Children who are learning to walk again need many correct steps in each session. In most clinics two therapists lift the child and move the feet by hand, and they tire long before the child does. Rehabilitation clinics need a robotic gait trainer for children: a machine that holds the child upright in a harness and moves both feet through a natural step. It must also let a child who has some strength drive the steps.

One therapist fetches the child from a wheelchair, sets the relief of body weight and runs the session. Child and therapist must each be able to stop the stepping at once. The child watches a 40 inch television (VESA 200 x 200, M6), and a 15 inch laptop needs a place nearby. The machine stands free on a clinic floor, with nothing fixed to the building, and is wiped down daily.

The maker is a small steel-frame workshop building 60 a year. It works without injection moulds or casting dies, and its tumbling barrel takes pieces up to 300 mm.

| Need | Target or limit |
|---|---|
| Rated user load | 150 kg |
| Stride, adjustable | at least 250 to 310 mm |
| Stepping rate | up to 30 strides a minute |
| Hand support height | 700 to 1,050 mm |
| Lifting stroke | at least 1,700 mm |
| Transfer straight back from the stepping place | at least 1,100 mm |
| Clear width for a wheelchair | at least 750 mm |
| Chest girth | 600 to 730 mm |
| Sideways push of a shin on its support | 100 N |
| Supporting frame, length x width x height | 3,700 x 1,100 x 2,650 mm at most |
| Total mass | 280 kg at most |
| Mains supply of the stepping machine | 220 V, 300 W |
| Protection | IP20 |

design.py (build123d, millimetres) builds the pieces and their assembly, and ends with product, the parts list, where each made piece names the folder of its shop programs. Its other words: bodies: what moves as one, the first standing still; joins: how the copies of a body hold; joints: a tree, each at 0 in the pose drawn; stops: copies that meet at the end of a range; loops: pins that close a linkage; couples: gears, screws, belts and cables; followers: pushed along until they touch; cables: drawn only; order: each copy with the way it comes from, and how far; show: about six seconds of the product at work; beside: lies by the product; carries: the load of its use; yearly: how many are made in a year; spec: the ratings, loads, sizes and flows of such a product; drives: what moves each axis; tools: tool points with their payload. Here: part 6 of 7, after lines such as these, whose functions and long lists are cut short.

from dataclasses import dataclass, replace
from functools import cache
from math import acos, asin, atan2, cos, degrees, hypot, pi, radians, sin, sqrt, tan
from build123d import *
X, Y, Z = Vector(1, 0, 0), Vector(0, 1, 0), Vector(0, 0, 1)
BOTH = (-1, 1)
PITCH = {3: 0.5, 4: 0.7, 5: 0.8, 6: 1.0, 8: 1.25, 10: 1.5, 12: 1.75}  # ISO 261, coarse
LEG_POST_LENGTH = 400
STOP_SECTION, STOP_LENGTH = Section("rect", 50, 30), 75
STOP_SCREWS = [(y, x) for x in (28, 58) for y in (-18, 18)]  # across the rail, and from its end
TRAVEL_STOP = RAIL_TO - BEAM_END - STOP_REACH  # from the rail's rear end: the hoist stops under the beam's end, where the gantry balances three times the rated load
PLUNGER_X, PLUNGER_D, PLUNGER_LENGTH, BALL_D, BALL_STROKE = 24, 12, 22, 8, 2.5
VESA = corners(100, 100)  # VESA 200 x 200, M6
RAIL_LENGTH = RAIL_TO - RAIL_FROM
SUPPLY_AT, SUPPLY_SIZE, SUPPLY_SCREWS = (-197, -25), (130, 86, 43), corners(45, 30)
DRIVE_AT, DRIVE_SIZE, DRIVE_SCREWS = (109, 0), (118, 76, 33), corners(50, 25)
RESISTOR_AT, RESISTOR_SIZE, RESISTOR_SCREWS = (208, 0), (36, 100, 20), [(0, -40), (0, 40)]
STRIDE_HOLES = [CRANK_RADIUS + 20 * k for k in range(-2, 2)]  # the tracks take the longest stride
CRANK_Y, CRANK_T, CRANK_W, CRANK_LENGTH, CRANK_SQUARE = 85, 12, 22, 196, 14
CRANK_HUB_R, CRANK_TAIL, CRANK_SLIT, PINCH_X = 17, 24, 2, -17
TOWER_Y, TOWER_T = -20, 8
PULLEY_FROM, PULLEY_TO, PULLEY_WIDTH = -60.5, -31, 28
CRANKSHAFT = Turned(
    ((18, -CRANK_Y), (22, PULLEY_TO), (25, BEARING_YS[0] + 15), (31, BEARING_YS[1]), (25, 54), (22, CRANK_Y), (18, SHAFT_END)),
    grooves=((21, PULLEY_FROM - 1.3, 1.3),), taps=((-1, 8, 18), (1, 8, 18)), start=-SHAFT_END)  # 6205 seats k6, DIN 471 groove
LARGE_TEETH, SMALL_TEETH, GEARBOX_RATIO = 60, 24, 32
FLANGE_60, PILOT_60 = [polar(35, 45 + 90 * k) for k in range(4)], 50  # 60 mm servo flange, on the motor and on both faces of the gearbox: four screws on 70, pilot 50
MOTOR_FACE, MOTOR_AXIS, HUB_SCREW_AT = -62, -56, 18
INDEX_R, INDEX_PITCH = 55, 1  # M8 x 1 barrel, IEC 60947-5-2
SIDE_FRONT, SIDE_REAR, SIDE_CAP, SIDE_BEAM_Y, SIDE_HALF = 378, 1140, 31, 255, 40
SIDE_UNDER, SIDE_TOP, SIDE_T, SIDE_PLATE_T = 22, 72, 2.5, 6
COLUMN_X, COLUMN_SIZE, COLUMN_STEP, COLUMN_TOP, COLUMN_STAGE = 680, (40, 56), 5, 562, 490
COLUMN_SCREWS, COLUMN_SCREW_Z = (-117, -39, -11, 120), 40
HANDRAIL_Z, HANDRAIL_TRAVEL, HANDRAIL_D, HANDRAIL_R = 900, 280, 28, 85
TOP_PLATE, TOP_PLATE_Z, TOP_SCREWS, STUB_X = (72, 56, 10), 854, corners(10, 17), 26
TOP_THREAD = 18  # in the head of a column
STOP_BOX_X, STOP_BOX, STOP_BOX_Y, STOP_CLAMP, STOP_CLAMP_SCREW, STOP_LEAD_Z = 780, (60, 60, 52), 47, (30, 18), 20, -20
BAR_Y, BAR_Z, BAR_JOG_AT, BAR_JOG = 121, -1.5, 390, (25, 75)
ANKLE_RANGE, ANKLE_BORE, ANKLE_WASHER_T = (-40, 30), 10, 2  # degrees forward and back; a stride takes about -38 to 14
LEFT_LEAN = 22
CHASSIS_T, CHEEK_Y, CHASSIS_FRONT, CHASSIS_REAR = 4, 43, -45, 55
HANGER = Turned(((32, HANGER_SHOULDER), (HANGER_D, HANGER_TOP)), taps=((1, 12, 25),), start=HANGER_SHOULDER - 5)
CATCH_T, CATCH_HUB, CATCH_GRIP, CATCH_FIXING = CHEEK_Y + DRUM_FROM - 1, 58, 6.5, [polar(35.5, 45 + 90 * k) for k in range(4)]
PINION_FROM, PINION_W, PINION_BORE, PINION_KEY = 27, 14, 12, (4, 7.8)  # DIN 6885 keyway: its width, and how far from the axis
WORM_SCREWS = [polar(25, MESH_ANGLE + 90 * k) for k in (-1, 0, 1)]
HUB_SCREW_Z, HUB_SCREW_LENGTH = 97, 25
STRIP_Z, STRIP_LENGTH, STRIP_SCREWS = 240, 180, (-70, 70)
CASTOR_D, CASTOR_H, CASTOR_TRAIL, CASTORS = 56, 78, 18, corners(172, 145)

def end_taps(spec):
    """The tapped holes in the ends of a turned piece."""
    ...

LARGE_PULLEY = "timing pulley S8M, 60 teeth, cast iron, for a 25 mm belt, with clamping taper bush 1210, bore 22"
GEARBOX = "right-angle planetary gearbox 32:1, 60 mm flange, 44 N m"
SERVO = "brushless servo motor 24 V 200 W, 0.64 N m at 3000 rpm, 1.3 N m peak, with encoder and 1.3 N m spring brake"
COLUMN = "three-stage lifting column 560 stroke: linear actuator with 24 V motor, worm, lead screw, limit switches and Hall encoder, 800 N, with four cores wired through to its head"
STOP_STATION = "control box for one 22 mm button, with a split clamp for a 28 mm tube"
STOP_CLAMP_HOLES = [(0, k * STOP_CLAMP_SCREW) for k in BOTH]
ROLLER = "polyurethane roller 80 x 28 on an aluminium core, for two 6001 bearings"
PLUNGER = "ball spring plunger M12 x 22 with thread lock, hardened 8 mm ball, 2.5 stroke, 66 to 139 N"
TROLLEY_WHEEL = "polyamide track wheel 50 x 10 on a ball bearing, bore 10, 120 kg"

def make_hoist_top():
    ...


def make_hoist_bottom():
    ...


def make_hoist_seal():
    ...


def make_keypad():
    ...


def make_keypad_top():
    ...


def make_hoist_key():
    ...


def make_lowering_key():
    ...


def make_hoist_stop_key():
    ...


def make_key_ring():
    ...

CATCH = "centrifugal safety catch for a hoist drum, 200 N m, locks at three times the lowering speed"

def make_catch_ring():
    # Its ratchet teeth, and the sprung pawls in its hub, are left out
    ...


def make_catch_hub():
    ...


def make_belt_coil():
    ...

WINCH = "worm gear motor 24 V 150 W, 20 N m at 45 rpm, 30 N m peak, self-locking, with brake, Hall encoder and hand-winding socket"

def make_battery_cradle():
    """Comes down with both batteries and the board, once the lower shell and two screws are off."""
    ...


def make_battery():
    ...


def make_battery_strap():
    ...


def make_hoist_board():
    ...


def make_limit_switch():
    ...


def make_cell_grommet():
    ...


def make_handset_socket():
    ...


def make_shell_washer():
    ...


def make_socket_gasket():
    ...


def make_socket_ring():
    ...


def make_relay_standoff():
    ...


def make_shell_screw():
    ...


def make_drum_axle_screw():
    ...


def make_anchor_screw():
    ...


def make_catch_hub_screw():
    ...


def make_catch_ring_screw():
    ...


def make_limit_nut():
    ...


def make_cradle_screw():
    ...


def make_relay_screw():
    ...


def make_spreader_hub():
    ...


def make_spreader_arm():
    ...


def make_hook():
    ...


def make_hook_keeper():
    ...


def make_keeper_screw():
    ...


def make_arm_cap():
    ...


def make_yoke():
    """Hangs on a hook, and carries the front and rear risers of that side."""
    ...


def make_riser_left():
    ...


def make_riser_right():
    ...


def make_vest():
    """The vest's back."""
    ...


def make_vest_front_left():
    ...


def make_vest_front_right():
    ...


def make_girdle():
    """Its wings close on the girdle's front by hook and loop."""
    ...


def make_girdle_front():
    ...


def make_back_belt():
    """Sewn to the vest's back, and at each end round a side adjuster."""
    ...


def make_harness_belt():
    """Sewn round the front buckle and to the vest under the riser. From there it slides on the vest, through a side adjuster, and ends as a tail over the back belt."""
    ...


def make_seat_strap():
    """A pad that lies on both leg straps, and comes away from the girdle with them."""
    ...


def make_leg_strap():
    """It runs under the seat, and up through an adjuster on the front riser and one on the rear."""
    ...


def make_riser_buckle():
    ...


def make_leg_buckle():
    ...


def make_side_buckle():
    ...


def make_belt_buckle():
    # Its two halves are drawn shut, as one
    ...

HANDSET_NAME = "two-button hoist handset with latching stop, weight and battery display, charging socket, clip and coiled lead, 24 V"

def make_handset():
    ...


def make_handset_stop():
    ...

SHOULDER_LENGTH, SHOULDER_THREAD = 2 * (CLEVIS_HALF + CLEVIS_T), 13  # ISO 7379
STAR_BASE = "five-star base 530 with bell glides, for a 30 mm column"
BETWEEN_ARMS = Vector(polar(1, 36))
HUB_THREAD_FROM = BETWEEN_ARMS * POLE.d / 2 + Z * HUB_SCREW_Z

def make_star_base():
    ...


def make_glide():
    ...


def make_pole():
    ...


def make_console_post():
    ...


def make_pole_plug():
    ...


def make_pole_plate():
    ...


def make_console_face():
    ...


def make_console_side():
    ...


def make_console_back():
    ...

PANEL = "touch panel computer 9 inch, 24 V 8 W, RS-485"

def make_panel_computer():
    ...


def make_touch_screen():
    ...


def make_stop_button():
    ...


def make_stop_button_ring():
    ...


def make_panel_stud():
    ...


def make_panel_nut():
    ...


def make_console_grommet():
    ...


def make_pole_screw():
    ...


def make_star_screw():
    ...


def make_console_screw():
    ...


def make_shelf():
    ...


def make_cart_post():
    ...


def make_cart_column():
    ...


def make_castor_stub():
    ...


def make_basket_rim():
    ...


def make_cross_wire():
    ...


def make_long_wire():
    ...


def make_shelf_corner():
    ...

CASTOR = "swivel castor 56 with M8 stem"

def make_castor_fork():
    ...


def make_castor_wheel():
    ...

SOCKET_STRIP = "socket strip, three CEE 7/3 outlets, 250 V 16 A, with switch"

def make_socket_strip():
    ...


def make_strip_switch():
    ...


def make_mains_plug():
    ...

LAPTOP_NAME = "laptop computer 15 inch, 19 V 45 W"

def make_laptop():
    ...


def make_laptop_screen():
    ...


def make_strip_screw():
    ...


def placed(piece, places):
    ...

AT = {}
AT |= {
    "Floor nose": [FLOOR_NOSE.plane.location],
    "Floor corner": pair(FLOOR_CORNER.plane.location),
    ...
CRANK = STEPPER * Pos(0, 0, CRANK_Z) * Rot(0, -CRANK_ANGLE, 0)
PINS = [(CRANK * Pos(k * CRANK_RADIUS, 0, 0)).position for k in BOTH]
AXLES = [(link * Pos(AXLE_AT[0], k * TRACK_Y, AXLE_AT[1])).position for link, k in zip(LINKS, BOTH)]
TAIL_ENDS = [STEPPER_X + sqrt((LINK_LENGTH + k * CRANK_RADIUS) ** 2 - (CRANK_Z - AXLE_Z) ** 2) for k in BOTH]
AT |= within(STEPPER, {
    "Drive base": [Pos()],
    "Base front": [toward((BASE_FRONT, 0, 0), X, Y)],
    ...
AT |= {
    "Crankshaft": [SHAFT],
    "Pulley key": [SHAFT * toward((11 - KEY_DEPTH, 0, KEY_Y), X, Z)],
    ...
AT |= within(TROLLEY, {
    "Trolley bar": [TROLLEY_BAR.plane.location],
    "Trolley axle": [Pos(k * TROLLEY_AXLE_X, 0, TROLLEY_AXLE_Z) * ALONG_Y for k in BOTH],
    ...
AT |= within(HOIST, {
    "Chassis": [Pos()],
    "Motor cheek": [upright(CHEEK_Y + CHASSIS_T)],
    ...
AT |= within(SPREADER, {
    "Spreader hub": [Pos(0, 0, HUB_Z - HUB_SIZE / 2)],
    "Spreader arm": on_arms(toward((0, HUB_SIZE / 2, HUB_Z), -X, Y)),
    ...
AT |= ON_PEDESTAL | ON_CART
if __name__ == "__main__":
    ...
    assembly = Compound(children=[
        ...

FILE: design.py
        *placed(make_drum_axle_screw(), AT["Drum axle screw, thread lock"]),  # Drum axle screw, thread lock
        *placed(make_anchor_screw(), AT["Anchor screw, thread lock"]),  # Anchor screw, thread lock
        *placed(make_belt_coil(), AT["Belt coil"]),  # Belt coil
        *placed(make_catch_ring(), AT["Catch ring"]),  # Catch ring
        *placed(make_catch_hub(), AT["Catch hub"]),  # Catch hub
        *placed(make_catch_hub_screw(), AT["Catch hub screw, thread lock"]),  # Catch hub screw, thread lock
        *placed(make_catch_ring_screw(), AT["Catch ring screw, thread lock"]),  # Catch ring screw, thread lock
        *placed(make_battery_cradle(), AT["Battery cradle"]),  # Battery cradle
        *placed(make_cradle_screw(), AT["Cradle screw, thread lock"]),  # Cradle screw, thread lock
        *placed(make_battery(), AT["Battery"]),  # Battery
        *placed(make_battery_strap(), AT["Battery strap"]),  # Battery strap
        *placed(make_relay_standoff(), AT["Relay standoff"]),  # Relay standoff
        *placed(make_hoist_board(), AT["Hoist board"]),  # Hoist board
        *placed(make_relay_screw(), AT["Relay screw"]),  # Relay screw
        *placed(make_hoist_top(), AT["Hoist top"]),  # Hoist top
        *placed(make_hoist_bottom(), AT["Hoist bottom"]),  # Hoist bottom
        *placed(make_hoist_seal(), AT["Hoist seal"]),  # Hoist seal
        *placed(make_shell_washer(), AT["Shell washer"]),  # Shell washer
        *placed(make_shell_screw(), AT["Shell screw"]),  # Shell screw
        *placed(make_keypad(), AT["Keypad"]),  # Keypad
        *placed(make_keypad_top(), AT["Keypad top"]),  # Keypad top
        *placed(make_hoist_key(), AT["Hoist key"]),  # Hoist key
        *placed(make_lowering_key(), AT["Lowering key"]),  # Lowering key
        *placed(make_hoist_stop_key(), AT["Hoist stop key"]),  # Hoist stop key
        *placed(make_key_ring(), AT["Key ring"]),  # Key ring
        *placed(make_limit_switch(), AT["Limit switch"]),  # Limit switch
        *placed(make_limit_nut(), AT["Limit nut"]),  # Limit nut
        *placed(make_cell_grommet(), AT["Cell grommet"]),  # Cell grommet
        *placed(make_socket_gasket(), AT["Socket gasket"]),  # Socket gasket
        *placed(make_handset_socket(), AT["Handset socket"]),  # Handset socket
        *placed(make_socket_ring(), AT["Socket ring"]),  # Socket ring
        *placed(make_spreader_hub(), AT["Spreader hub"]),  # Spreader hub
        *placed(make_spreader_arm(), AT["Spreader arm"]),  # Spreader arm
        *placed(make_arm_cap(), AT["Arm cap"]),  # Arm cap
        *placed(make_hook(), AT["Hook"]),  # Hook
        *placed(make_hook_keeper(), AT["Hook keeper"]),  # Hook keeper
        *placed(make_keeper_screw(), AT["Keeper screw, thread lock"]),  # Keeper screw, thread lock
        *placed(make_yoke(), AT["Yoke"]),  # Yoke
        *placed(make_riser_left(), AT["Riser left"]),  # Riser left
        *placed(make_riser_right(), AT["Riser right"]),  # Riser right
        *placed(make_riser_buckle(), AT["Riser buckle"]),  # Riser buckle
        *placed(make_leg_strap(), AT["Leg strap"]),  # Leg strap
        *placed(make_leg_buckle(), AT["Leg buckle"]),  # Leg buckle
        *placed(make_vest(), AT["Vest"]),  # Vest
        *placed(make_vest_front_left(), AT["Vest front left"]),  # Vest front left
        *placed(make_vest_front_right(), AT["Vest front right"]),  # Vest front right
        *placed(make_girdle(), AT["Girdle"]),  # Girdle
        *placed(make_girdle_front(), AT["Girdle front"]),  # Girdle front
        *placed(make_back_belt(), AT["Back belt"]),  # Back belt
        *placed(make_harness_belt(), AT["Harness belt"]),  # Harness belt
        *placed(make_side_buckle(), AT["Side buckle"]),  # Side buckle
        *placed(make_belt_buckle(), AT["Belt buckle"]),  # Belt buckle
        *placed(make_seat_strap(), AT["Seat strap"]),  # Seat strap
        *placed(make_handset(), AT["Handset"]),  # Handset
        *placed(make_handset_stop(), AT["Handset stop"]),  # Handset stop
        *placed(make_star_base(), AT["Star base"]),  # Star base
        *placed(make_glide(), AT["Glide"]),  # Glide
        *placed(make_pole(), AT["Pole"]),  # Pole
        *placed(make_pole_plug(), AT["Pole plug"]),  # Pole plug
        *placed(make_console_back(), AT["Console back"]),  # Console back
        *placed(make_pole_plate(), AT["Pole plate"]),  # Pole plate
        *placed(make_pole_screw(), AT["Pole screw, thread lock"]),  # Pole screw, thread lock
        *placed(make_star_screw(), AT["Star screw, thread lock"]),  # Star screw, thread lock
        *placed(make_console_grommet(), AT["Console grommet"]),  # Console grommet
        *placed(make_stop_button(), AT["Stop button"]),  # Stop button
        *placed(make_stop_button_ring(), AT["Stop button ring"]),  # Stop button ring
        *placed(make_console_face(), AT["Console face"]),  # Console face
        *placed(make_console_side(), AT["Console side"]),  # Console side
        *placed(make_console_post(), AT["Console post"]),  # Console post
        *placed(make_console_screw(), AT["Console screw"]),  # Console screw
        *placed(make_panel_computer(), AT["Panel computer"]),  # Panel computer
        *placed(make_touch_screen(), AT["Touch screen"]),  # Touch screen
        *placed(make_panel_stud(), AT["Panel stud"]),  # Panel stud
        *placed(make_panel_nut(), AT["Panel nut"]),  # Panel nut
        *placed(make_shelf(), AT["Shelf"]),  # Shelf
        *placed(make_cart_post(), AT["Cart post"]),  # Cart post
        *placed(make_cart_column(), AT["Cart column"]),  # Cart column
        *placed(make_castor_stub(), AT["Castor stub"]),  # Castor stub
        *placed(make_castor_fork(), AT["Castor fork"]),  # Castor fork
        *placed(make_castor_wheel(), AT["Castor wheel"]),  # Castor wheel
        *placed(make_shelf_corner(), AT["Shelf corner"]),  # Shelf corner
        *placed(make_basket_rim(), AT["Basket rim"]),  # Basket rim
        *placed(make_cross_wire(), AT["Cross wire"]),  # Cross wire
        *placed(make_long_wire(), AT["Long wire"]),  # Long wire
        *placed(make_socket_strip(), AT["Socket strip"]),  # Socket strip
        *placed(make_strip_switch(), AT["Strip switch"]),  # Strip switch
        *placed(make_strip_screw(), AT["Strip screw"]),  # Strip screw
        *placed(make_mains_plug(), AT["Mains plug"]),  # Mains plug
        *placed(make_laptop(), AT["Laptop"]),  # Laptop
        *placed(make_laptop_screen(), AT["Laptop screen"]),  # Laptop screen
    ])


# ---------------------------------------------------------------- The product

ORANGE, BLACK, WHITE, GREY = "#e8430f paint", "#161616 paint", "#ecebe7 paint", "#d6d3cd paint"
S235, S355, DC01, C45, STAINLESS = "mild steel S235", "structural steel S355", "steel DC01", "steel C45", "stainless steel 304"
GEAR_STEEL = "case-hardening steel 16MnCr5"
WEBBING, BELT_WEBBING = (f"woven polyester webbing {size}, hot-cut to length, with sewn loops and stop folds" for size in ("38 x 2, 15 kN", "25 x 2, 10 kN"))
ADJUSTER, BELT_ADJUSTER = (f"self-locking steel adjuster clip for {size}" for size in ("38 mm webbing, 7 kN", "25 mm webbing, 2.5 kN"))


def made(name, material, finish, **words):
    return {name: {"folder": name.lower().replace(" ", "_"), "material": material, "finish": finish, **words}}


def bought(name, what, finish=None, grams=None, material=None, **words):
    given = {"finish": finish, "grams": grams, "material": material}
    return {name: {"bought": what, **{word: value for word, value in given.items() if value}, **words}}


def thread(d, start, way, length, male=False, pitch=None):
    return {"male": male, "d": d, "pitch": pitch or PITCH[d], "from": list(Vector(start)), "to": list(Vector(start) + way * length)}


KEY_THREAD = [thread(12, Z * -0.5, -Z, 12, male=True, pitch=0.75)]
STOP_THREAD = [thread(22, Z * -1, -Z, 11, male=True, pitch=1.5)]


def tapped(spec):
    """The threads of a turned piece."""
    male = [thread(spec.thread[0], Z * spec.end, -Z, spec.thread[1], male=True)] if spec.thread else []
    return male + [thread(hole.d, hole.at, hole.along, hole.thread) for hole in end_taps(spec)]


def every(*names):
    """All copies of some pieces; a name with a number is that one copy."""
    return [copy for name in names for copy in ([f"{name}-{k + 1}" for k in range(len(AT[name]))] if name in AT else [name])]


def of_side(side, *names):
    """The left (0) or right (1) half of the copies of some pieces."""
    return [copy for name in names for copy in every(name)[side * len(AT[name]) // 2 : (side + 1) * len(AT[name]) // 2]]


def place_of(copy):
    name, _, number = copy.rpartition("-")
    return AT[name][int(number) - 1]


def joined(how, copy, *others):
    return [[copy, other, how] for other in every(*others)]


def welded(seams):
    return [join for copy, others in seams.items() for join in joined("weld", copy, *others)]


def each_joined(how, name, other):
    """Joins the copies of one piece to those of another, in their order."""
    a, b = every(name), every(other)
    return [[copy, b[k * len(b) // len(a)], how] for k, copy in enumerate(a)]


def put(names, way="+z", travel=60, **words):
    """A step for each copy. way: a direction, or one of the copy's own axes."""
    steps = []
    for copy in every(*([names] if isinstance(names, str) else names)):
        direction = getattr(Plane(place_of(copy)), way[1] + "_dir") * int(way[0] + "1") if isinstance(way, str) else way
        steps.append({"put": [copy], "from": list(direction), "travel": travel, **words})
    return steps


def led_in(names, *moves):
    """A step for each copy, along straight moves from its place outward."""
    return [{"put": [copy], "path": [list(move) for move in moves]} for copy in every(*names)]


def together(copies, way, travel=60):
    return [{"put": every(*copies), "from": list(way), "travel": travel}]


def with_lock_nuts(foot, nut, travel):
    """Each levelling foot gets its nut, and is screwed in from below."""
    return [step for a, b in zip(every(foot), every(nut)) for step in group(a.lower(), put([a, b], Z, 40), -Z, travel)]


def group(name, steps, way, travel):
    return [{"group": name, "steps": steps}, {"put": ["@" + name], "from": list(way), "travel": travel}]


def hinge(name, on, at, axis=Y, **words):
    return {"name": name, "type": "hinge", "on": on, "moves": name, "at": list(at), "axis": list(axis), **words}


def slide(name, on, at, axis, span, **words):
    return {"name": name, "type": "slide", "on": on, "moves": name, "at": list(at), "axis": list(axis), "range": list(span), **words}


def lead(d, frame, *points, body="frame", finish="black rubber"):
    """A cable along straight runs between some corners, which it rounds at 3.5 diameters, or at a radius given as a fourth number."""
    radii = [point[3] if len(tuple(point)) > 3 else 3.5 * d for point in points]
    points = [(frame * Pos(*tuple(point)[:3])).position for point in points]
    ways = [(b - a).normalized() for a, b in zip(points, points[1:])]
    through = [(points[0], ways[0])]
    for corner, radius, before, after in zip(points[1:], radii[1:], ways, ways[1:]):
        back = max(radius * tan(radians(before.get_angle(after) / 2)), 1)
        through += [(corner - before * back, before), (corner + after * back, after)]
    through.append((points[-1], ways[-1]))
    return {"d": d, "finish": finish, "through": [[body, list(point), list(way)] for point, way in through]}


PIECES = {
    **made("Floor nose", S235, ORANGE),
    **made("Floor corner", S235, ORANGE),
    **made("Floor side left", S235, ORANGE),
    **made("Floor side right", S235, ORANGE),
    **bought("Rivet nut", "rivet nut M10, steel", "zinc steel", 10, S235, threads=[thread(10, Z * 5, Z, 13)]),
    **bought("Gantry foot", "levelling foot 50 x M10 with rubber pad", "#c9bf8e paint", 110, S235, threads=[thread(10, Z * 17, Z, 29, male=True)]),
    **bought("Gantry foot nut", "ISO4035 M10"),
    **bought("Tube plug", "ribbed tube plug 60 x 30", "black plastic", 9, "LDPE"),
    **made("Frame sleeve", S235, "zinc steel"),
    **made("Mast foot", S235, ORANGE),
    **made("Mast lower", S235, ORANGE),
    **made("Mast middle", S235, ORANGE),
    **made("Mast upper", S235, ORANGE),
    **made("Mast top left", S235, ORANGE),
    **made("Mast top right", S235, ORANGE),
    **made("Mast rung", S235, ORANGE),
    **made("Mast plate", S235, ORANGE),
    **bought("Mast bolt", "ISO4017 M8x50"),
    **bought("Mast nut", "ISO7040 M8"),
    **made("Screen rung", S235, ORANGE),
    **made("Screen sleeve", S235, "zinc steel"),
    **made("Screen arm", S235, ORANGE),
    **bought("Screen arm screw, thread lock", "ISO4762 M8x70"),
    **made("Screen plate", S235, ORANGE),
    **bought("Television", "television 40 inch, 230 V 60 W, VESA 200", "#2a2b2e plastic", 6500, "ABS", threads=[thread(6, p, Z, 12) for p in VESA]),
    **bought("Television screen", "television 40 inch, 230 V 60 W, VESA 200", "#9da3a8 plastic", 500, "glass"),
    **bought("Television screw", "ISO7380 M6x12"),
    **bought("Charger", "medical lead-acid battery charger 230 V to 28 V, limited to 0.5 A, double insulated, with lead and plug", "black plastic", 210, "PC-ABS V0"),
    **bought("Charger screw", "ISO7380 M4x8"),
    **made("Beam", S235, ORANGE),
    **made("Cross tube", S235, ORANGE),
    **made("Splice bar", S235, "zinc steel"),
    **bought("Splice screw, thread lock", "ISO7380 M10x20"),
    **made("Leg lower", S235, ORANGE),
    **made("Leg upper", S235, ORANGE),
    **made("Leg arm", S235, ORANGE),
    **made("Leg rung", S235, ORANGE),
    **made("Leg post", S235, ORANGE),
    **made("Leg flange", S235, ORANGE),
    **bought("Leg bolt", "ISO7380 M8x70"),
    **bought("Leg nut", "ISO7040 M8"),
    **bought("Leg foot bolt", "ISO4017 M8x50"),
    **bought("Leg foot nut", "ISO7040 M8"),
    **bought("Flange bolt", "ISO4017 M8x50"),
    **bought("Flange nut", "ISO7040 M8"),
    **made("Rail", "aluminium 6063-T6", WHITE),
    **bought("Rail bolt, thread lock", "ISO4017 M10x50"),
    **bought("Rail washer", "ISO7089 M10"),
    **made("Rail pad", S235, "zinc steel"),
    **made("Rail sleeve", S235, "zinc steel"),
    **made("Rail nut", S355, "zinc steel"),
    **made("Rail stop", "aluminium 6061-T6", "aluminium"),
    **bought("Rail buffer", "rubber buffer 20 x 15 with M6 stud", "black rubber", 10, "rubber", threads=[thread(6, Z * 0, -Z, 10, male=True)]),
    **made("Detent plate", C45, "blackened steel"),
    **bought("Detent washer", "ISO7089 M6"),
    **bought("Detent screw, thread lock", "ISO7380 M6x25"),
    **made("Rail cap", "aluminium 5052-H32", WHITE),
    **bought("Rail cap screw", "ISO7380 M5x12"),
    **bought("Stop screw, thread lock", "ISO7380 M6x16"),
    **made("Drive base", S235, ORANGE),
    **made("Base front", S235, ORANGE),
    **made("Base rear", S235, ORANGE),
    **made("Carry rod", S235, ORANGE),
    **made("Outrigger", S235, ORANGE),
    **made("Outrigger cap", S235, ORANGE),
    **made("Foot stub", S235, ORANGE),
    **made("Wheel tab", S235, ORANGE),
    **bought("Transport wheel", "transport wheel 65 x 22 with sleeve", "#77787c plastic", 60, "PP"),
    **bought("Wheel sleeve", "transport wheel 65 x 22 with sleeve", "zinc steel", 15, S235),
    **bought("Wheel bolt", "ISO7380 M8x35"),
    **bought("Wheel nut", "ISO7040 M8"),
    **bought("Stepper foot", "levelling foot 32 x M8 with rubber pad", "#c9b56a paint", 45, S235, threads=[thread(8, Z * 9, Z, 16, male=True)]),
    **bought("Stepper foot nut", "ISO4035 M8"),

    **made("Tower", S235, ORANGE),
    **made("Tower rib", S235, ORANGE),
    **made("Tower brace", S235, ORANGE),
    **made("Cover post", S235, ORANGE),
    **made("Cartridge", "aluminium 6061-T6", "aluminium"),
    **bought("Cartridge screw, thread lock", "ISO4762 M6x16"),
    **bought("Cartridge circlip", "circlip DIN 472 52 x 2", "blackened steel", 8, "spring steel", flexible=True),
    **bought("Shaft bearing inner", "BEARING 6205"),
    **bought("Shaft bearing outer", "BEARING 6205"),
    **bought("Gearbox case", GEARBOX, "aluminium", 1350, "aluminium A380", threads=[thread(5, p, -Z, 10) for p in FLANGE_60]
             + [thread(4, (MOTOR_FACE, a, MOTOR_AXIS + b), X, 10) for a, b in FLANGE_60]),
    **bought("Gearbox output", GEARBOX, "steel", 140, C45, threads=[thread(5, Z * (TOWER_Y - PULLEY_FROM - 0.5), -Z, 13)]),
    **bought("Gearbox input", GEARBOX, "steel", 140, C45, threads=[thread(5, (0, 12.5, HUB_SCREW_AT), -Y, 5.5)]),
    **bought("Gearbox screw, thread lock", "ISO7380 M5x16"),
    **bought("Motor stator", SERVO, "#1c1c1e paint", 720, "aluminium 6063-T6"),
    **bought("Motor brake", SERVO, "steel", 380, S235),
    **bought("Motor encoder", SERVO, "black plastic", 70, "PA6-GF30"),
    **bought("Motor rotor", SERVO, "steel", 380, C45),
    **bought("Hub screw, thread lock", "ISO4026 M5x5"),
    **bought("Motor screw, thread lock", "ISO4762 M4x16"),
    **bought("Small pulley", "timing pulley S8M, 24 teeth, flanged, for a 25 mm belt, bore 14 with keyway", "steel", 540, C45),
    **made("Pulley washer", S235, "zinc steel"),
    **bought("Pulley screw, thread lock", "ISO7380 M5x12"),
    **bought("Timing belt", "high-torque toothed belt S8M 776, 25 wide, 1500 N working tension", "black rubber", 100, "rubber CR"),
    **bought("Index sensor", "inductive home switch M8 x 1, 24 V, PNP", "nickel", 15, "brass C360", threads=[thread(8, Z * 0, Z, 32, male=True, pitch=INDEX_PITCH)]),
    **bought("Sensor nut", "ISO4035 M8x1"),
    **made("Cover left", "ABS V0", "white plastic"),
    **made("Cover right", "ABS V0", "white plastic"),
    **bought("Cover seal", "rubber T-section 12 x 4, cut to length", "white rubber", 25, "rubber EPDM"),
    **bought("Board dam", "rubber strip 12 x 5, cut to length", "black rubber", 26, "rubber EPDM"),
    **bought("Drive dam", "rubber strip 12 x 5, cut to length", "black rubber", 21, "rubber EPDM"),
    **bought("Cover washer", "rubber washer 5 x 10 x 1", "black rubber", 0.1, "rubber EPDM"),
    **bought("Cover screw", "ISO7380 M5x12"),
    **bought("Base screw", "ISO7380 M4x6"),
    **bought("Mains inlet", "IEC C14 inlet 250 V with two-pole switch, two 3.15 A fuses and filter, snap-in", "black plastic", 60, "PA6-GF30 V0"),
    **bought("Earth stud", "STUD M5x12"),
    **bought("Earth lug", "ring terminal M5, 1.5 mm2", "tin", 1, "copper"),
    **bought("Earth nut", "ISO7040 M5"),
    **bought("Cable gland", "GLAND M16"),
    **bought("Gland nut", "ISO4035 M16x1.5"),
    **made("Electronics tray", DC01, "zinc steel"),
    **bought("Tray nut", "CLINCH M4"),
    **bought("Tray screw", "ISO7380 M4x8"),
    **bought("Power supply", "medical power supply 230 V to 24 V 12.5 A 300 W, enclosed", "aluminium", 560, "aluminium 5052-H32", threads=[thread(4, p, Z, 8) for p in SUPPLY_SCREWS]),
    **bought("Servo drive", "four-quadrant servo drive 24 V, 15 A, 30 A peak, with brake chopper", "#27313c paint", 280, "aluminium 6063-T6", threads=[thread(4, p, Z, 8) for p in DRIVE_SCREWS]),
    **bought("Braking resistor", "braking resistor 5 ohm 100 W in an aluminium case", "#c9a23c paint", 140, "aluminium 6063-T6", threads=[thread(4, p, Z, 8) for p in RESISTOR_SCREWS]),
    **bought("Unit screw", "ISO7380 M4x8"),
    **bought("Board standoff", "STANDOFF M3x10"),
    **made("Control board", "FR4", "green plastic"),
    **bought("Board screw", "ISO7380 M3x6"),
    **made("Elbow", S235, ORANGE),
    **made("Elbow flange", S235, ORANGE),
    **made("Elbow saddle", S235, ORANGE),
    **bought("Cable bush", "rubber cable bush for an 18 mm hole", "black rubber", 1, "rubber"),
    **bought("Elbow bolt", "ISO7380 M6x16"),
    **bought("Elbow nut", "ISO7040 M6"),
    **bought("Elbow screw, thread lock", "ISO7380 M6x12"),
    **made("Side beam left", S235, ORANGE),
    **made("Side beam right", S235, ORANGE),
    **made("Side beam plate", S235, ORANGE),
    **made("Side beam cap", "PA12", ORANGE),
    **made("Foot bridge", S235, ORANGE),
    **made("Deck cross tube", S235, ORANGE),
    **made("Deck sleeper", S235, ORANGE),
    **made("Deck", S235, ORANGE),
    **made("Track", STAINLESS, "stainless steel"),
    **bought("Track stud", "STUD M5x16"),
    **bought("Track nut", "ISO7040 M5"),
    **made("Guide bar", STAINLESS, "stainless steel"),
    **bought("Guide screw, thread lock", "ISO7380 M5x12"),
    **bought("Column outer", COLUMN, BLACK, 2500, S235, threads=[thread(6, (x, k * (SIDE_HALF - SIDE_T), COLUMN_SCREW_Z), Y * -k, 12) for x in COLUMN_SCREWS for k in BOTH]),
    **bought("Column middle", COLUMN, BLACK, 1150, S235),
    **bought("Column inner", COLUMN, BLACK, 1350, S235, threads=[thread(6, p, -Z, TOP_THREAD) for p in TOP_SCREWS]),
    **bought("Column screw, thread lock", "ISO7380 M6x12"),
    **made("Column plate", S355, ORANGE),
    **bought("Column plate screw, thread lock", "ISO7380 M6x25"),
    **made("Handrail", S355, BLACK),
    **made("Handrail stub", S355, BLACK),
    **bought("Handrail screw, thread lock", "ISO7380 M8x20"),
    **bought("Handle plug", "round rubber tube plug 28", "black rubber", 5, "rubber"),
    **bought("Stop box", STOP_STATION, "#e8c21a plastic", 110, "PA6-GF30", threads=[
        thread(22, (0, STOP_BOX_Y, STOP_BOX[2] / 2), -Z, 13, pitch=1.5), *(thread(4, (x, 1, z), Y, 13) for x, z in STOP_CLAMP_HOLES)]),
    **bought("Stop box clamp", STOP_STATION, "black plastic", 18, "PA6-GF30"),
    **bought("Stop box button", "emergency stop button 22 mm, latching, two normally closed contacts, 24 V", "#d02020 plastic", 30, "PA6", threads=STOP_THREAD),
    **bought("Stop box screw", "ISO7380 M4x30"),
    **made("Crankshaft", "alloy steel 42CrMo4", "steel", threads=tapped(CRANKSHAFT)),
    **bought("Pulley key", "feather key DIN 6885 A 6 x 6 x 22", "steel", 6, C45),
    **bought("Large pulley", LARGE_PULLEY, "blackened steel", 1950, "cast iron", threads=[thread(5, (-INDEX_R, 0, 23), -Z, 10)]),
    **bought("Taper bush", LARGE_PULLEY, "blackened steel", 220, "cast iron"),
    **bought("Index flag, thread lock", "ISO4762 M5x10"),
    **bought("Pulley circlip", "circlip DIN 471 22 x 1.2", "blackened steel", 2, "spring steel", flexible=True),
    **made("Crank", C45, BLACK, threads=[thread(10, X * x, Z, CRANK_T) for x in STRIDE_HOLES] + [thread(6, (PINCH_X, -CRANK_SLIT / 2, CRANK_T / 2), -Y, (CRANK_W - CRANK_SLIT) / 2)]),
    **bought("Pinch screw, thread lock", "ISO4762 M6x20"),
    **made("End washer", S235, "zinc steel"),
    **bought("End screw, thread lock", "ISO7380 M8x16"),
    **made("Crank pin", "alloy steel 42CrMo4", "steel"),
    **bought("Pin nut", "ISO4035 M10"),
    **bought("Pin washer", "ISO7089 M10"),
    **bought("Pin screw", "ISO7380 M10x55"),
    **bought("Pin bearing inner", "BEARING 6003"),
    **bought("Pin bearing outer", "BEARING 6003"),
    **made("Pin spacer", "free-cutting steel 11SMnPb30", "steel"),
    **bought("Head circlip", "circlip DIN 472 35 x 1.5", "blackened steel", 3, "spring steel", flexible=True),
    **made("Link head", S355, ORANGE),
    **bought("Nose screw, thread lock", "ISO7380 M5x8"),
    **made("Link bar", S355, ORANGE),
    **made("Carrier cap", S235, ORANGE),
    **made("Carrier bulkhead", S235, ORANGE),
    **made("Carrier side", S355, ORANGE),
    **made("Carrier top", S235, ORANGE),
    **made("Carrier bottom", S235, ORANGE),
    **bought("Roller", ROLLER, "#d9a018 plastic", 110, "TPU"),
    **bought("Roller core", ROLLER, "aluminium", 55, "aluminium 6061-T6"),
    **bought("Roller bearing inner", "BEARING 6001"),
    **bought("Roller bearing outer", "BEARING 6001"),
    **made("Roller axle", C45, "steel"),
    **made("Roller sleeve", "free-cutting steel 11SMnPb30", "zinc steel"),
    **bought("Axle screw, thread lock", "ISO7380 M8x12"),
    **made("Tail shoe", "PA12", "#3a3a3c plastic"),
    **made("Foot bracket", S235, BLACK),
    **made("Sole sleeve", S235, "zinc steel"),
    **made("Sole", S355, ORANGE),
    **bought("Sole screw, thread lock", "ISO7380 M6x30"),
    **made("Sole pad", "rubber NR", "black rubber"),
    **made("Heel cup", "PA12", "black plastic"),
    **bought("Heel screw", "ISO7380 M5x16"),
    **bought("Heel nut", "ISO7040 M5"),
    **bought("Toe strap", "webbing 38 wide with a loop face, cut to length", "black fabric", 8, "fabric"),
    **bought("Toe tab", "webbing 38 wide with a hook face, cut to length", "black fabric", 8, "fabric"),
    **bought("Instep strap", "webbing 50 wide with a loop face, cut to length", "black fabric", 12, "fabric"),
    **bought("Instep tab", "webbing 50 wide with a hook face, cut to length", "black fabric", 12, "fabric"),
    **bought("Strap rivet", "RIVET 4x6"),
    **bought("Cuff rivet", "RIVET 4x5"),
    **made("Ankle plate", S355, ORANGE),
    **made("Ankle bush", "phosphor bronze", "bronze"),
    **bought("Ankle washer", "NYLON M10"),
    **bought("Ankle screw, thread lock", "ISO7380 M6x16"),
    **made("Shin stem", S355, ORANGE),
    **made("Shin cuff", S235, ORANGE),
    **bought("Shin screw, thread lock", "ISO7380 M5x10"),
    **bought("Shin strap", "back-to-back hook-and-loop strap 38 wide, cut to length", "black fabric", 15, "fabric"),
    **made("Trolley bar", "aluminium 6061-T6", "aluminium"),
    **made("Trolley axle", C45, "steel"),
    **bought("Plunger body", PLUNGER, "blackened steel", 12, "free-cutting steel 11SMnPb30", threads=[thread(PLUNGER_D, Z * -1, -Z, PLUNGER_LENGTH - 1, male=True)]),
    **bought("Plunger ball", PLUNGER, "steel", 2, "bearing steel 100Cr6"),
    **bought("Trolley wheel", TROLLEY_WHEEL, "white plastic", 30, "PA6"),
    **bought("Trolley hub", TROLLEY_WHEEL, "steel", 18, C45),
    **bought("Trolley clip", "DIN6799 8"),
    **made("Trolley sleeve", "free-cutting steel 11SMnPb30", "zinc steel"),
    **bought("Guide bush", "polymer plain bearing 15 x 17 x 10, turning on its sleeve in the rail slot", "#55585c plastic", 1, "acetal (POM)"),
    **bought("Trolley screw, thread lock", "ISO4762 M10x45"),
    **made("Carriage", S235, "zinc steel"),
    **bought("Load cell", "pancake load cell 500 kg, 2 mV/V, with a counterbored hub for M12", "stainless steel", 650, STAINLESS),
    **bought("Hanger screw, thread lock", "ISO4762 M12x35"),
    **bought("Cell screw, thread lock", "ISO4762 M6x35"),
    **made("Housing post", "aluminium 6061-T6", "aluminium"),
    **made("Housing top", "ABS V0", "white plastic"),
    **made("Housing bottom", "ABS V0", "white plastic"),
    **bought("Housing seal", "rubber strip 12 x 5, cut to length", "black rubber", 65, "rubber EPDM"),
    **bought("Housing top screw", "ISO7380 M5x20"),
    **bought("Housing screw", "ISO7380 M5x12"),
    **made("Swivel pin", "stainless steel 303", "stainless steel"),
    **bought("Thrust washer", "bronze thrust washer 18 x 32 x 3", "bronze", 14, "phosphor bronze"),
    **made("Clevis link", STAINLESS, "stainless steel"),
    **made("Clevis sleeve", "stainless steel 303", "stainless steel"),
    **made("Belt sleeve", "stainless steel 303", "stainless steel"),
    **bought("Clevis bolt", "shoulder screw ISO 7379 10 x 50, M8, class 12.9", "blackened steel", 46, "alloy steel 42CrMo4", threads=[thread(8, Z * -SHOULDER_LENGTH, -Z, SHOULDER_THREAD, male=True)]),
    **bought("Clevis nut", "ISO7040 M8"),
    **made("Chassis", S355, "zinc steel"),
    **made("Motor cheek", S235, "zinc steel"),
    **made("Belt guide", S235, "zinc steel"),
    **made("Belt mouth", "acetal (POM)", "white plastic"),
    **bought("Mouth screw", "ISO7380 M4x12"),
    **made("Hanger", S355, "zinc steel", threads=tapped(HANGER)),
    **bought("Hanger dowel", "ISO2338 3x10"),
    **bought("Winch motor", WINCH, "#3b3d40 paint", 1450, "aluminium A380", threads=[thread(6, p, -Z, 12) for p in WORM_SCREWS]),
    **bought("Winch shaft", WINCH, "steel", 65, C45, threads=[thread(5, Z * (CHEEK_Y + CHASSIS_T - PINION_FROM - 0.5), -Z, 12)]),
    **bought("Winch screw, thread lock", "ISO7380 M6x12"),
    **made("Pinion", GEAR_STEEL, "steel"),
    **made("Pinion washer", S235, "zinc steel"),
    **bought("Pinion screw, thread lock", "ISO7380 M5x12"),
    **made("Drum", S355, "zinc steel"),
    **made("Drum wheel", GEAR_STEEL, "steel"),
    **bought("Drum wheel screw, thread lock", "ISO7380 M6x16"),
    **bought("Drum bearing inner", "BEARING 6002"),
    **bought("Drum bearing outer", "BEARING 6002"),
    **made("Drum axle", C45, "steel"),
    **made("Short spacer", "free-cutting steel 11SMnPb30", "steel"),
    **bought("Drum axle screw, thread lock", "ISO7380 M8x16"),
    **bought("Anchor screw, thread lock", "ISO4762 M6x60"),
    **bought("Belt coil", "polyester lifting belt 38 x 1 x 2400 with sewn loops, 12 kN, tape wound on its drum", "black fabric", 70, "webbing"),
    **bought("Catch ring", CATCH, "zinc steel", 280, C45, threads=[thread(5, p, Z, 10) for p in CATCH_FIXING]),
    **bought("Catch hub", CATCH, "zinc steel", 200, C45),
    **bought("Catch hub screw, thread lock", "ISO4762 M6x16"),
    **bought("Catch ring screw, thread lock", "ISO7380 M5x12"),
    **made("Battery cradle", "aluminium 5052-H32", "aluminium"),
    **bought("Cradle screw, thread lock", "ISO7380 M4x6"),
    **bought("Battery", "sealed lead battery 12 V 2.3 Ah", "#2c2d30 plastic", 950, "ABS"),
    **bought("Battery strap", "hook-and-loop tie 16 wide", "black fabric", 4, "fabric"),
    **bought("Relay standoff", "STANDOFF M3x10"),
    **made("Hoist board", "FR4", "green plastic"),
    **bought("Relay screw", "ISO7380 M3x6"),
    **made("Hoist top", "ABS V0", "white plastic"),
    **made("Hoist bottom", "ABS V0", "white plastic"),
    **bought("Hoist seal", "rubber strip 12 x 5, cut to length", "black rubber", 58, "rubber EPDM"),
    **bought("Shell washer", "rubber washer 4 x 8 x 1", "black rubber", 0.1, "rubber EPDM"),
    **bought("Shell screw", "ISO7380 M4x8"),
    **made("Keypad", "PA12", "#26272a plastic"),
    **made("Keypad top", "PA12", "#26272a plastic"),
    **bought("Hoist key", "sealed push button 12 mm, 24 V, momentary", "#c8c8c8 plastic", 5, "PC", threads=KEY_THREAD),
    **bought("Lowering key", "sealed push button 12 mm, 24 V, momentary", "#d02020 plastic", 5, "PC", threads=KEY_THREAD),
    **bought("Hoist stop key", "sealed stop button 12 mm, 24 V, latching", "#d02020 plastic", 5, "PC", threads=KEY_THREAD),
    **bought("Key ring", "ring nut M12 x 0.75", "nickel", 1, "brass C360", threads=[thread(12, Z * 0, Z, 2.5, pitch=0.75)]),
    **bought("Limit switch", "limit switch M8 with wire feeler, 24 V, normally closed", "stainless steel", 10, STAINLESS, threads=[thread(8, Z * -6, Z, 12, male=True)]),
    **bought("Limit nut", "ISO4035 M8"),
    **bought("Cell grommet", "sealing grommet for a 14 mm hole and a 2.5 mm lead", "#2b5fa8 plastic", 5, "silicone"),
    **bought("Socket gasket", "rubber washer 10 x 15 x 1", "black rubber", 0.1, "rubber EPDM"),
    **bought("Handset socket", "panel socket 10 mm, seven poles, with its plug", "black plastic", 5, "PA6", threads=[thread(10, Z * -1, -Z, 11, male=True, pitch=0.75)]),
    **bought("Socket ring", "ring nut M10 x 0.75", "nickel", 1, "brass C360", threads=[thread(10, Z * 0, Z, 2.5, pitch=0.75)]),
    **made("Spreader hub", S235, BLACK),
    **made("Spreader arm", S355, BLACK),
    **made("Arm cap", S235, BLACK),
    **made("Hook", S355, BLACK),
    **made("Hook keeper", "spring steel", "blackened steel", flexible=True),
    **bought("Keeper screw, thread lock", "ISO7380 M3x6"),
    **made("Yoke", S355, BLACK),
    **bought("Riser left", WEBBING, "black fabric", 100, "fabric"),
    **bought("Riser right", WEBBING, "black fabric", 100, "fabric"),
    **bought("Riser buckle", ADJUSTER, "zinc steel", 24, C45),
    **bought("Leg strap", WEBBING, "black fabric", 42, "fabric"),
    **bought("Leg buckle", ADJUSTER, "zinc steel", 24, C45),
    **made("Vest", "fabric", "#f0621e fabric"),
    **made("Vest front left", "fabric", "#f0621e fabric"),
    **made("Vest front right", "fabric", "#f0621e fabric"),
    **made("Girdle", "fabric", "#f0621e fabric"),
    **made("Girdle front", "fabric", "black fabric"),
    **bought("Back belt", BELT_WEBBING, "black fabric", 16, "fabric"),
    **bought("Harness belt", BELT_WEBBING, "black fabric", 14, "fabric"),
    **bought("Side buckle", BELT_ADJUSTER, "zinc steel", 16, C45),
    **bought("Belt buckle", "quick-release buckle for 25 mm webbing, 2.5 kN", "zinc steel", 45, "zinc"),
    **made("Seat strap", "fabric", "#f0621e fabric"),
    **bought("Handset", HANDSET_NAME, "black plastic", 130, "ABS"),
    **bought("Handset stop", HANDSET_NAME, "#d02020 plastic", 6, "PA6"),
    **bought("Star base", STAR_BASE, "black plastic", 1900, "PA6-GF30", threads=[thread(8, HUB_THREAD_FROM, BETWEEN_ARMS, HUB_SCREW_LENGTH)]),
    **bought("Glide", STAR_BASE, "black plastic", 50, "PA6"),
    **made("Pole", S235, ORANGE),
    **bought("Pole plug", "round rubber tube plug 30", "black rubber", 5, "rubber"),
    **made("Console back", DC01, ORANGE),
    **made("Pole plate", S235, ORANGE),
    **bought("Pole screw, thread lock", "ISO7380 M5x8"),
    **bought("Star screw, thread lock", "ISO4026 M8x25"),
    **bought("Console grommet", "rubber strain-relief grommet for a 14 mm hole and a 7 mm cable", "black rubber", 2, "rubber"),
    **bought("Stop button", "emergency stop button 22 mm with a raised collar, latching, two normally closed contacts, 24 V", "#d02020 plastic", 35, "PA6", threads=STOP_THREAD),
    **bought("Stop button ring", "ring nut M22 x 1.5", "black plastic", 2, "PA6", threads=[thread(22, Z * 0, Z, 6, pitch=1.5)]),
    **made("Console face", DC01, ORANGE),
    **made("Console side", DC01, ORANGE),
    **made("Console post", S235, ORANGE),
    **bought("Console screw", "ISO7380 M5x12"),
    **bought("Panel computer", PANEL, "#303134 plastic", 620, "ABS"),
    **bought("Touch screen", PANEL, "#eef3f4 plastic", 85, "glass"),
    **bought("Panel stud", "STUD M4x12"),
    **bought("Panel nut", "ISO10511 M4"),
    **made("Shelf", DC01, GREY),
    **made("Cart post", S235, GREY),
    **made("Cart column", S235, GREY),
    **made("Castor stub", S235, GREY),
    **bought("Castor fork", CASTOR, "#b9b9b6 plastic", 70, "PA6-GF30", threads=[thread(8, Z * CASTOR_H, Z, 14, male=True)]),
    **bought("Castor wheel", CASTOR, "#38383a plastic", 45, "TPU"),
    **bought("Shelf corner", "self-adhesive corner bumper 20", "black rubber", 2, "rubber"),
    **made("Basket rim", S235, GREY),
    **made("Cross wire", S235, GREY),
    **made("Long wire", S235, GREY),
    **bought("Socket strip", SOCKET_STRIP, "white plastic", 230, "PC", threads=[thread(4, Y * y, Z, 12) for y in STRIP_SCREWS]),
    **bought("Strip switch", SOCKET_STRIP, "#e0203a plastic", 5, "PC"),
    **bought("Strip screw", "ISO7380 M4x12"),
    **bought("Mains plug", "laptop mains adapter 230 V to 19 V 65 W with CEE 7/7 plug", "black plastic", 55, "PC"),
    **bought("Laptop", LAPTOP_NAME, "#1b1b1d plastic", 1900, "ABS"),
    **bought("Laptop screen", LAPTOP_NAME, "#7f8791 plastic", 90, "glass"),
}
BODIES, JOINS, JOINTS, COUPLES, CABLES, ORDER = {"frame": []}, [], [], [], [], []

# Gantry: MIG-welded frames, powder coated after welding and bolted together on site. The leg bolts are shear pins, with their nuts only snug.
JOINS += welded({
    "Floor nose-1": ["Floor corner"],
    "Floor corner-1": ["Floor side left"],
    "Floor corner-2": ["Floor side right"],
})
JOINS += welded({
    "Mast foot-1": ["Mast lower"],
    "Mast lower-1": ["Mast middle-1", "Mast rung-1"],
    "Mast lower-2": ["Mast middle-2", "Mast rung-1"],
    "Mast middle-1": ["Mast upper-1", "Mast rung-2", "Mast rung-3", "Screen rung"],
    "Mast middle-2": ["Mast upper-2", "Mast rung-2", "Mast rung-3", "Screen rung"],
    "Mast upper-1": ["Mast top left", "Mast rung-4"],
    "Mast upper-2": ["Mast top right", "Mast rung-4"],
    "Mast top left-1": ["Cross tube-1"],
    "Mast top right-1": ["Cross tube-1"],
    "Mast rung-1": ["Mast plate"],
})
JOINS += welded({
    "Beam-1": ["Cross tube-2", "Cross tube-3", "Cross tube-4", "Cross tube-5", "Cross tube-6"],
    "Beam-2": ["Cross tube-2", "Cross tube-3", "Cross tube-4", "Cross tube-5", "Cross tube-6"],
})
JOINS += welded({
    "Leg lower-1": ["Leg upper-1", "Leg rung-1", "Leg rung-2", "Leg rung-3"],
    "Leg lower-2": ["Leg upper-2", "Leg rung-1", "Leg rung-2", "Leg rung-3"],
    "Leg lower-3": ["Leg upper-3", "Leg rung-6", "Leg rung-7", "Leg rung-8"],
    "Leg lower-4": ["Leg upper-4", "Leg rung-6", "Leg rung-7", "Leg rung-8"],
    "Leg upper-1": ["Leg arm-1", "Leg rung-4"],
    "Leg upper-2": ["Leg arm-2", "Leg rung-4"],
    "Leg upper-3": ["Leg arm-3", "Leg rung-9"],
    "Leg upper-4": ["Leg arm-4", "Leg rung-9"],
    "Leg arm-1": ["Leg rung-5", "Leg flange-2"],
    "Leg arm-2": ["Leg rung-5", "Leg flange-2"],
    "Leg arm-3": ["Leg rung-10", "Leg flange-4"],
    "Leg arm-4": ["Leg rung-10", "Leg flange-4"],
})
JOINS += welded({
    "Leg post-1": ["Leg flange-1"],
    "Leg post-2": ["Leg flange-1"],
    "Leg post-3": ["Leg flange-3"],
    "Leg post-4": ["Leg flange-3"],
})
JOINS += welded({
    "Screen arm-1": ["Screen plate"],
})
JOINS += joined("crimp", "Floor nose-1", "Rivet nut-1") + joined("crimp", "Floor side left-1", "Rivet nut-2", "Rivet nut-3")
JOINS += joined("crimp", "Floor side right-1", "Rivet nut-4", "Rivet nut-5")
JOINS += [[plug, tube, "press"] for plug, tube in zip(every("Tube plug"), every("Floor side left", "Floor side right", "Beam"))]

ORDER += put(["Floor nose", "Floor corner", "Floor side left", "Floor side right"], Z) + put("Rivet nut", -Z, 30) + with_lock_nuts("Gantry foot", "Gantry foot nut", 60)
ORDER += put(["Tube plug-1", "Tube plug-2"], X, 30) + put(every("Frame sleeve")[:-8], travel=40) + put(["Mast bolt", "Leg foot bolt"])
ORDER += group("mast", [
    *put(["Mast lower-1", "Mast middle-1", "Mast upper-1", "Mast top left"], -Y), *put(["Mast rung", "Screen rung", "Cross tube-1"], Y),
    *put(["Mast lower-2", "Mast middle-2", "Mast upper-2", "Mast top right"], Y), *put("Mast foot", -Z), *put("Mast plate", -X)], Z, 100)
ORDER += put("Mast nut", Z, 30) + put("Splice bar", X, 200) + put([f"Splice screw, thread lock-{k}" for k in (1, 2, 5, 6)], travel=30)
ORDER += group("beam", put("Beam-1") + put(every("Cross tube")[1:], Y) + put("Beam-2", Y) + put(["Tube plug-3", "Tube plug-4"], X, 30), X, 200)
ORDER += put([f"Splice screw, thread lock-{k}" for k in (3, 4, 7, 8)], travel=30) + put(every("Frame sleeve")[-8:], travel=40)
for side, (name, way) in enumerate((("left leg", X), ("right leg", -X))):
    stiles = [[f"{piece}-{2 * side + k}" for piece in ("Leg lower", "Leg upper", "Leg arm")] for k in (1, 2)]
    ladder = put(stiles[0], -way) + put(of_side(side, "Leg rung"), way) + put(stiles[1], way) + put(f"Leg flange-{2 * side + 2}", "-z")
    ladder += group(name + " foot", put(f"Leg flange-{2 * side + 1}") + put(of_side(side, "Leg post"), Z), -Z, LEG_POST_LENGTH + 20)
    ORDER += group(name, ladder + put(of_side(side, "Leg bolt", "Leg nut"), travel=80), Z, 100)
ORDER += put("Leg foot nut", Z, 30) + put("Flange bolt") + put("Flange nut", travel=25)
ORDER += group("rail", put("Rail") + put(every("Rail nut")[::-1], -X, RAIL_LENGTH) + put(["Rail pad", "Rail sleeve"]), -Z, 100) + put(["Rail washer", "Rail bolt, thread lock"])
ORDER += group("television", [
    *put("Screen plate"), *put("Screen arm", -X), *together(["Television", "Television screen"], X), *put("Television screw", travel=20)], X, 100)
ORDER += put("Screen sleeve", -X, 70) + put("Screen arm screw, thread lock", travel=90) + put(["Charger", "Charger screw"], travel=20)


def rail_stop(n):
    """The steps that slide a stop in from its end of the rail, and screw it down."""
    way, screws = X if n else -X, every("Stop screw, thread lock")[n * len(STOP_SCREWS) : (n + 1) * len(STOP_SCREWS)]
    return group(f"rail stop {n + 1}", put([f"Rail stop-{n + 1}", f"Rail buffer-{n + 1}"]), way, STOP_LENGTH + 30 + TRAVEL_STOP * (n == 1)) + put(screws, travel=25)


def rail_cap(side):
    return put(of_side(side, "Rail cap", "Rail cap screw"), X * BOTH[side], 20)


ORDER += rail_stop(0)

# Stepper
JOINS += welded({
    "Drive base-1": ["Base front", "Base rear", "Carry rod", "Outrigger", "Tower", "Tower rib", "Tower brace"],
    "Outrigger-1": ["Outrigger cap-1", "Foot stub-1", "Wheel tab-1"],
    "Outrigger-2": ["Outrigger cap-2", "Foot stub-2", "Wheel tab-2"],
    "Tower-1": ["Tower rib", "Tower brace", "Cover post"],
})
JOINS += welded({
    "Elbow-1": ["Elbow flange-1", "Elbow flange-2", "Elbow saddle-1"],
    "Elbow-2": ["Elbow flange-3", "Elbow flange-4", "Elbow saddle-2"],
})
JOINS += welded({
    "Side beam left-1": ["Side beam plate-1", "Foot bridge-1", "Foot bridge-2", "Deck cross tube", "Deck"],
    "Side beam right-1": ["Side beam plate-2", "Foot bridge-3", "Foot bridge-4", "Deck cross tube", "Deck"],
    "Deck cross tube-1": ["Deck sleeper", "Deck"],
    "Deck cross tube-2": ["Deck sleeper", "Deck"],
    "Deck sleeper-1": ["Deck"],
    "Deck sleeper-2": ["Deck"],
})
JOINS += welded({
    "Handrail-1": ["Handrail stub"],
})
JOINS += welded({
    "Link head-1": ["Link bar-1"],
    "Link head-2": ["Link bar-2"],
    "Link bar-1": ["Carrier cap-1", "Carrier bulkhead-1"],
    "Link bar-2": ["Carrier cap-2", "Carrier bulkhead-2"],
    "Carrier bulkhead-1": ["Carrier side-1", "Carrier top-1", "Carrier bottom-1"],
    "Carrier bulkhead-2": ["Carrier side-3", "Carrier top-2", "Carrier bottom-2"],
    "Carrier cap-1": ["Carrier side-1", "Carrier side-2", "Carrier top-1", "Carrier bottom-1"],
    "Carrier cap-2": ["Carrier side-3", "Carrier side-4", "Carrier top-2", "Carrier bottom-2"],
    "Carrier side-1": ["Carrier top-1", "Carrier bottom-1"],
    "Carrier side-2": ["Carrier top-1", "Carrier bottom-1"],
    "Carrier side-3": ["Carrier top-2", "Carrier bottom-2"],
    "Carrier side-4": ["Carrier top-2", "Carrier bottom-2"],
})
JOINS += welded({
    "Sole-1": ["Ankle plate-1"],
    "Sole-2": ["Ankle plate-2"],
})
JOINS += joined("press", "Crankshaft-1", "Shaft bearing inner") + each_joined("clamp", "Crank", "Crankshaft") + joined("press", "Drive base-1", "Earth stud") + joined("snap", "Mains inlet-1", "Drive base")
JOINS += joined("press", "Electronics tray-1", "Board standoff") + joined("press", "Handrail-1", "Handle plug") + each_joined("clamp", "Stop box", "Handrail")
# Studs, standoffs and tray nuts are self-clinching; their serrated collars are left out
JOINS += joined("press", "Base front-1", *of_side(0, "Tray nut")) + joined("press", "Base rear-1", *of_side(1, "Tray nut"))
JOINS += each_joined("press", "Track stud", "Track") + each_joined("press", "Roller bearing outer", "Roller core") + each_joined("press", "Pin bearing inner", "Crank pin")
JOINS += [[cap, beam, "glue"] for cap, beam in zip(every("Side beam cap"), every("Side beam left", "Side beam right"))]
JOINS += each_joined("glue", "Sole pad", "Sole") + joined("glue", "Cover left-1", "Cover seal") + joined("glue", "Drive base-1", "Board dam", "Drive dam")
JOINS += [[bush, wall, "press"] for bush, wall in zip(every("Cable bush"), every("Drive base", "Drive base", "Side beam plate"))]

BODIES["crank"] = every("Crankshaft", "Shaft bearing inner", "Pulley key", "Large pulley", "Taper bush", "Index flag, thread lock", "Pulley circlip", "Crank", "Pinch screw, thread lock", "End washer",
                        "End screw, thread lock", "Crank pin", "Pin nut", "Pin washer", "Pin screw", "Pin bearing inner", "Pin spacer")
BODIES["small pulley"] = every("Gearbox output", "Small pulley", "Pulley washer", "Pulley screw, thread lock")
BODIES["motor rotor"] = every("Motor rotor", "Gearbox input", "Hub screw, thread lock")
BODIES["handrail"] = every("Column inner", "Column plate", "Column plate screw, thread lock", "Handrail", "Handrail stub", "Handrail screw, thread lock", "Handle plug",
                           "Stop box", "Stop box clamp", "Stop box button", "Stop box screw")
JOINTS += [
    hinge("crank", "frame", CRANK.position),
    hinge("small pulley", "frame", place_of("Small pulley-1").position),
    hinge("motor rotor", "frame", place_of("Motor rotor-1").position, X),
    slide("handrail", "frame", place_of("Column inner-1").position - Z * COLUMN_STAGE / 2, Z, (-HANDRAIL_TRAVEL, HANDRAIL_TRAVEL)),
]
COUPLES += [
    {"follows": "small pulley", "drive": "crank", "between": ["Small pulley-1", "Large pulley-1"], "belt": "Timing belt-1"},
    {"follows": "motor rotor", "drive": "small pulley", "ratio": GEARBOX_RATIO, "between": ["Gearbox input-1", "Gearbox output-1"], "unit": True},
]
LOOPS, STOPS = [], []
for side, (name, k) in enumerate(zip(("left", "right"), BOTH)):
    BODIES[f"{name} link"] = of_side(
        side, "Link head", "Nose screw, thread lock", "Pin bearing outer", "Head circlip", "Link bar", "Carrier cap", "Carrier bulkhead", "Carrier side", "Carrier top", "Carrier bottom", "Roller axle",
        "Roller sleeve", "Roller bearing inner", "Axle screw, thread lock", "Foot bracket", "Sole sleeve", "Sole", "Sole screw, thread lock", "Sole pad", "Heel cup", "Heel screw", "Heel nut",
        "Toe strap", "Toe tab", "Instep strap", "Instep tab", "Strap rivet", "Ankle plate")
    BODIES[f"{name} shin"] = of_side(side, "Shin stem", "Ankle bush", "Ankle washer", "Ankle screw, thread lock", "Shin cuff", "Shin screw, thread lock", "Shin strap", "Cuff rivet")
    swing = [end - LEFT_LEAN * (k < 0) for end in ANKLE_RANGE]
    STOPS += [{"joint": f"{name} shin", "at": end, "between": [of_side(side, "Ankle bush")[1], *of_side(side, "Ankle plate")]} for end in swing]
    BODIES[f"{name} roller"] = of_side(side, "Roller", "Roller core", "Roller bearing outer")
    BODIES[f"{name} tail"] = of_side(side, "Tail shoe")
    BODIES[f"{name} column"] = of_side(side, "Column middle")
    BODIES[f"{name} wheel"] = of_side(side, "Transport wheel")
    JOINTS += [
        hinge(f"{name} link", "crank", PINS[side] + Y * k * BAR_Y),
        hinge(f"{name} shin", f"{name} link", place_of(of_side(side, "Ankle bush")[0]).position, range=swing, holds_by="load", posed=True),
        slide(f"{name} tail", "frame", AXLES[side], X, [end - AXLES[side].X + way for end, way in zip(TAIL_ENDS, BOTH)]),
        hinge(f"{name} roller", f"{name} tail", AXLES[side]),
        slide(f"{name} column", "frame", place_of(f"Column middle-{side + 1}").position - Z * COLUMN_STAGE / 2, Z, (-HANDRAIL_TRAVEL / 2, HANDRAIL_TRAVEL / 2)),
        hinge(f"{name} wheel", "frame", place_of(f"Transport wheel-{side + 1}").position),
    ]
    LOOPS.append({"between": [f"{name} link", f"{name} tail"], "at": list(AXLES[side]), "axis": list(Y)})
    COUPLES += [
        {"follows": f"{name} roller", "drive": f"{name} tail", "friction": True, "between": of_side(side, "Roller", "Track")},
        {"follows": f"{name} column", "drive": "handrail", "ratio": 0.5, "between": of_side(side, "Column middle", "Column inner"), "unit": True},
    ]

STEPPER_STEPS = [
    *put("Drive base"), *group("base front", put(["Base front", *of_side(0, "Tray nut")], Z, 20), -X, 60), *group("base rear", put(["Base rear", *of_side(1, "Tray nut")], Z, 20), X, 90),
    *put("Carry rod", Y, 200), *put(["Outrigger", "Outrigger cap"]), *put("Foot stub", -Z), *put("Wheel tab", -X),
    *put("Tower", Z), *put("Tower rib", -Y), *put("Tower brace", Y), *put("Cover post", Y, 160), *put("Earth stud", Y, 20), *put(["Earth lug", "Earth nut"], -Y, 15), *put("Mains inlet", Y, 50),
    *put(["Board dam", "Drive dam"], travel=20), *put("Base screw", travel=15), *put("Cable gland", -X, 20), *led_in(["Gland nut"], X * 30, -Z * 80)]
for side in (0, 1):
    STEPPER_STEPS += put(of_side(side, "Wheel bolt"), travel=45) + together(of_side(side, "Transport wheel", "Wheel sleeve"), Y * BOTH[side]) + put(of_side(side, "Wheel nut"))
STEPPER_STEPS += group("cartridge", [
    *put("Cartridge"),
    *group("shaft", put("Crankshaft") + [step for side in (0, 1) for step in together(of_side(side, "Shaft bearing inner", "Shaft bearing outer"), Y * BOTH[side], 100)], Y, 170),
    *put("Cartridge circlip", Y, 60)], Y, 130) + put("Cartridge screw, thread lock", travel=70)
STEPPER_STEPS += group("gearmotor", [
    *together(["Gearbox case", "Gearbox input", "Gearbox output"], Z), *together(["Motor stator", "Motor brake", "Motor encoder", "Motor rotor"], -X),
    *put(["Motor screw, thread lock", "Hub screw, thread lock"], travel=30)], Y, 110) + put("Gearbox screw, thread lock", travel=30)
STEPPER_STEPS += put("Pulley key", travel=10) + group("large pulley", together(["Large pulley", "Taper bush"], Z) + put("Index flag, thread lock"), -Y, 80) + put("Pulley circlip", -Y, 45)
STEPPER_STEPS += put(["Small pulley", "Pulley washer", "Pulley screw, thread lock"], -Y) + put("Timing belt", -Y, in_place="wound") + put(["Index sensor", "Sensor nut"], Y, 50)
for side in (0, 1):
    STEPPER_STEPS += group(f"elbow {side + 1}", put(of_side(side, "Elbow")) + put(of_side(side, "Elbow flange"), "-z") + put(of_side(side, "Elbow saddle"), -Z), Y * BOTH[side], 60)
STEPPER_STEPS += put(["Elbow bolt", "Elbow nut"], travel=20) + put(every("Cable bush")[:2], "-z", 15)
STEPPER_STEPS += group("tray", [
    *put("Electronics tray"), *put("Board standoff", -Z, 20), *put(["Power supply", "Servo drive", "Braking resistor"]), *put("Unit screw", travel=15),
    *put(["Control board", "Board screw"], travel=15)], -Z, 70) + put("Tray screw", travel=15)
STEPPER_STEPS += group("left cover", put("Cover left") + put("Cover seal", Y, 20), -Y, 120) + put("Cover right", travel=110) + put(["Cover washer", "Cover screw"], travel=20)
STEPPER_STEPS += group("rear frame", [
    *put(["Deck cross tube", "Deck sleeper"], Z), *put("Side beam left", -Y), *put("Side beam right", Y), *put("Deck", Z), *put("Side beam plate", -X), *put("Foot bridge", -Z),
    *put("Side beam cap", X, 30), *[step for side in (0, 1) for step in together(of_side(side, "Column outer", "Column middle", "Column inner"), -Z, 900)],
    *put("Column screw, thread lock", travel=20)], X, 60) + put("Elbow screw, thread lock", travel=20) + put(every("Cable bush")[2:], "-z", 15) + with_lock_nuts("Stepper foot", "Stepper foot nut", 30)
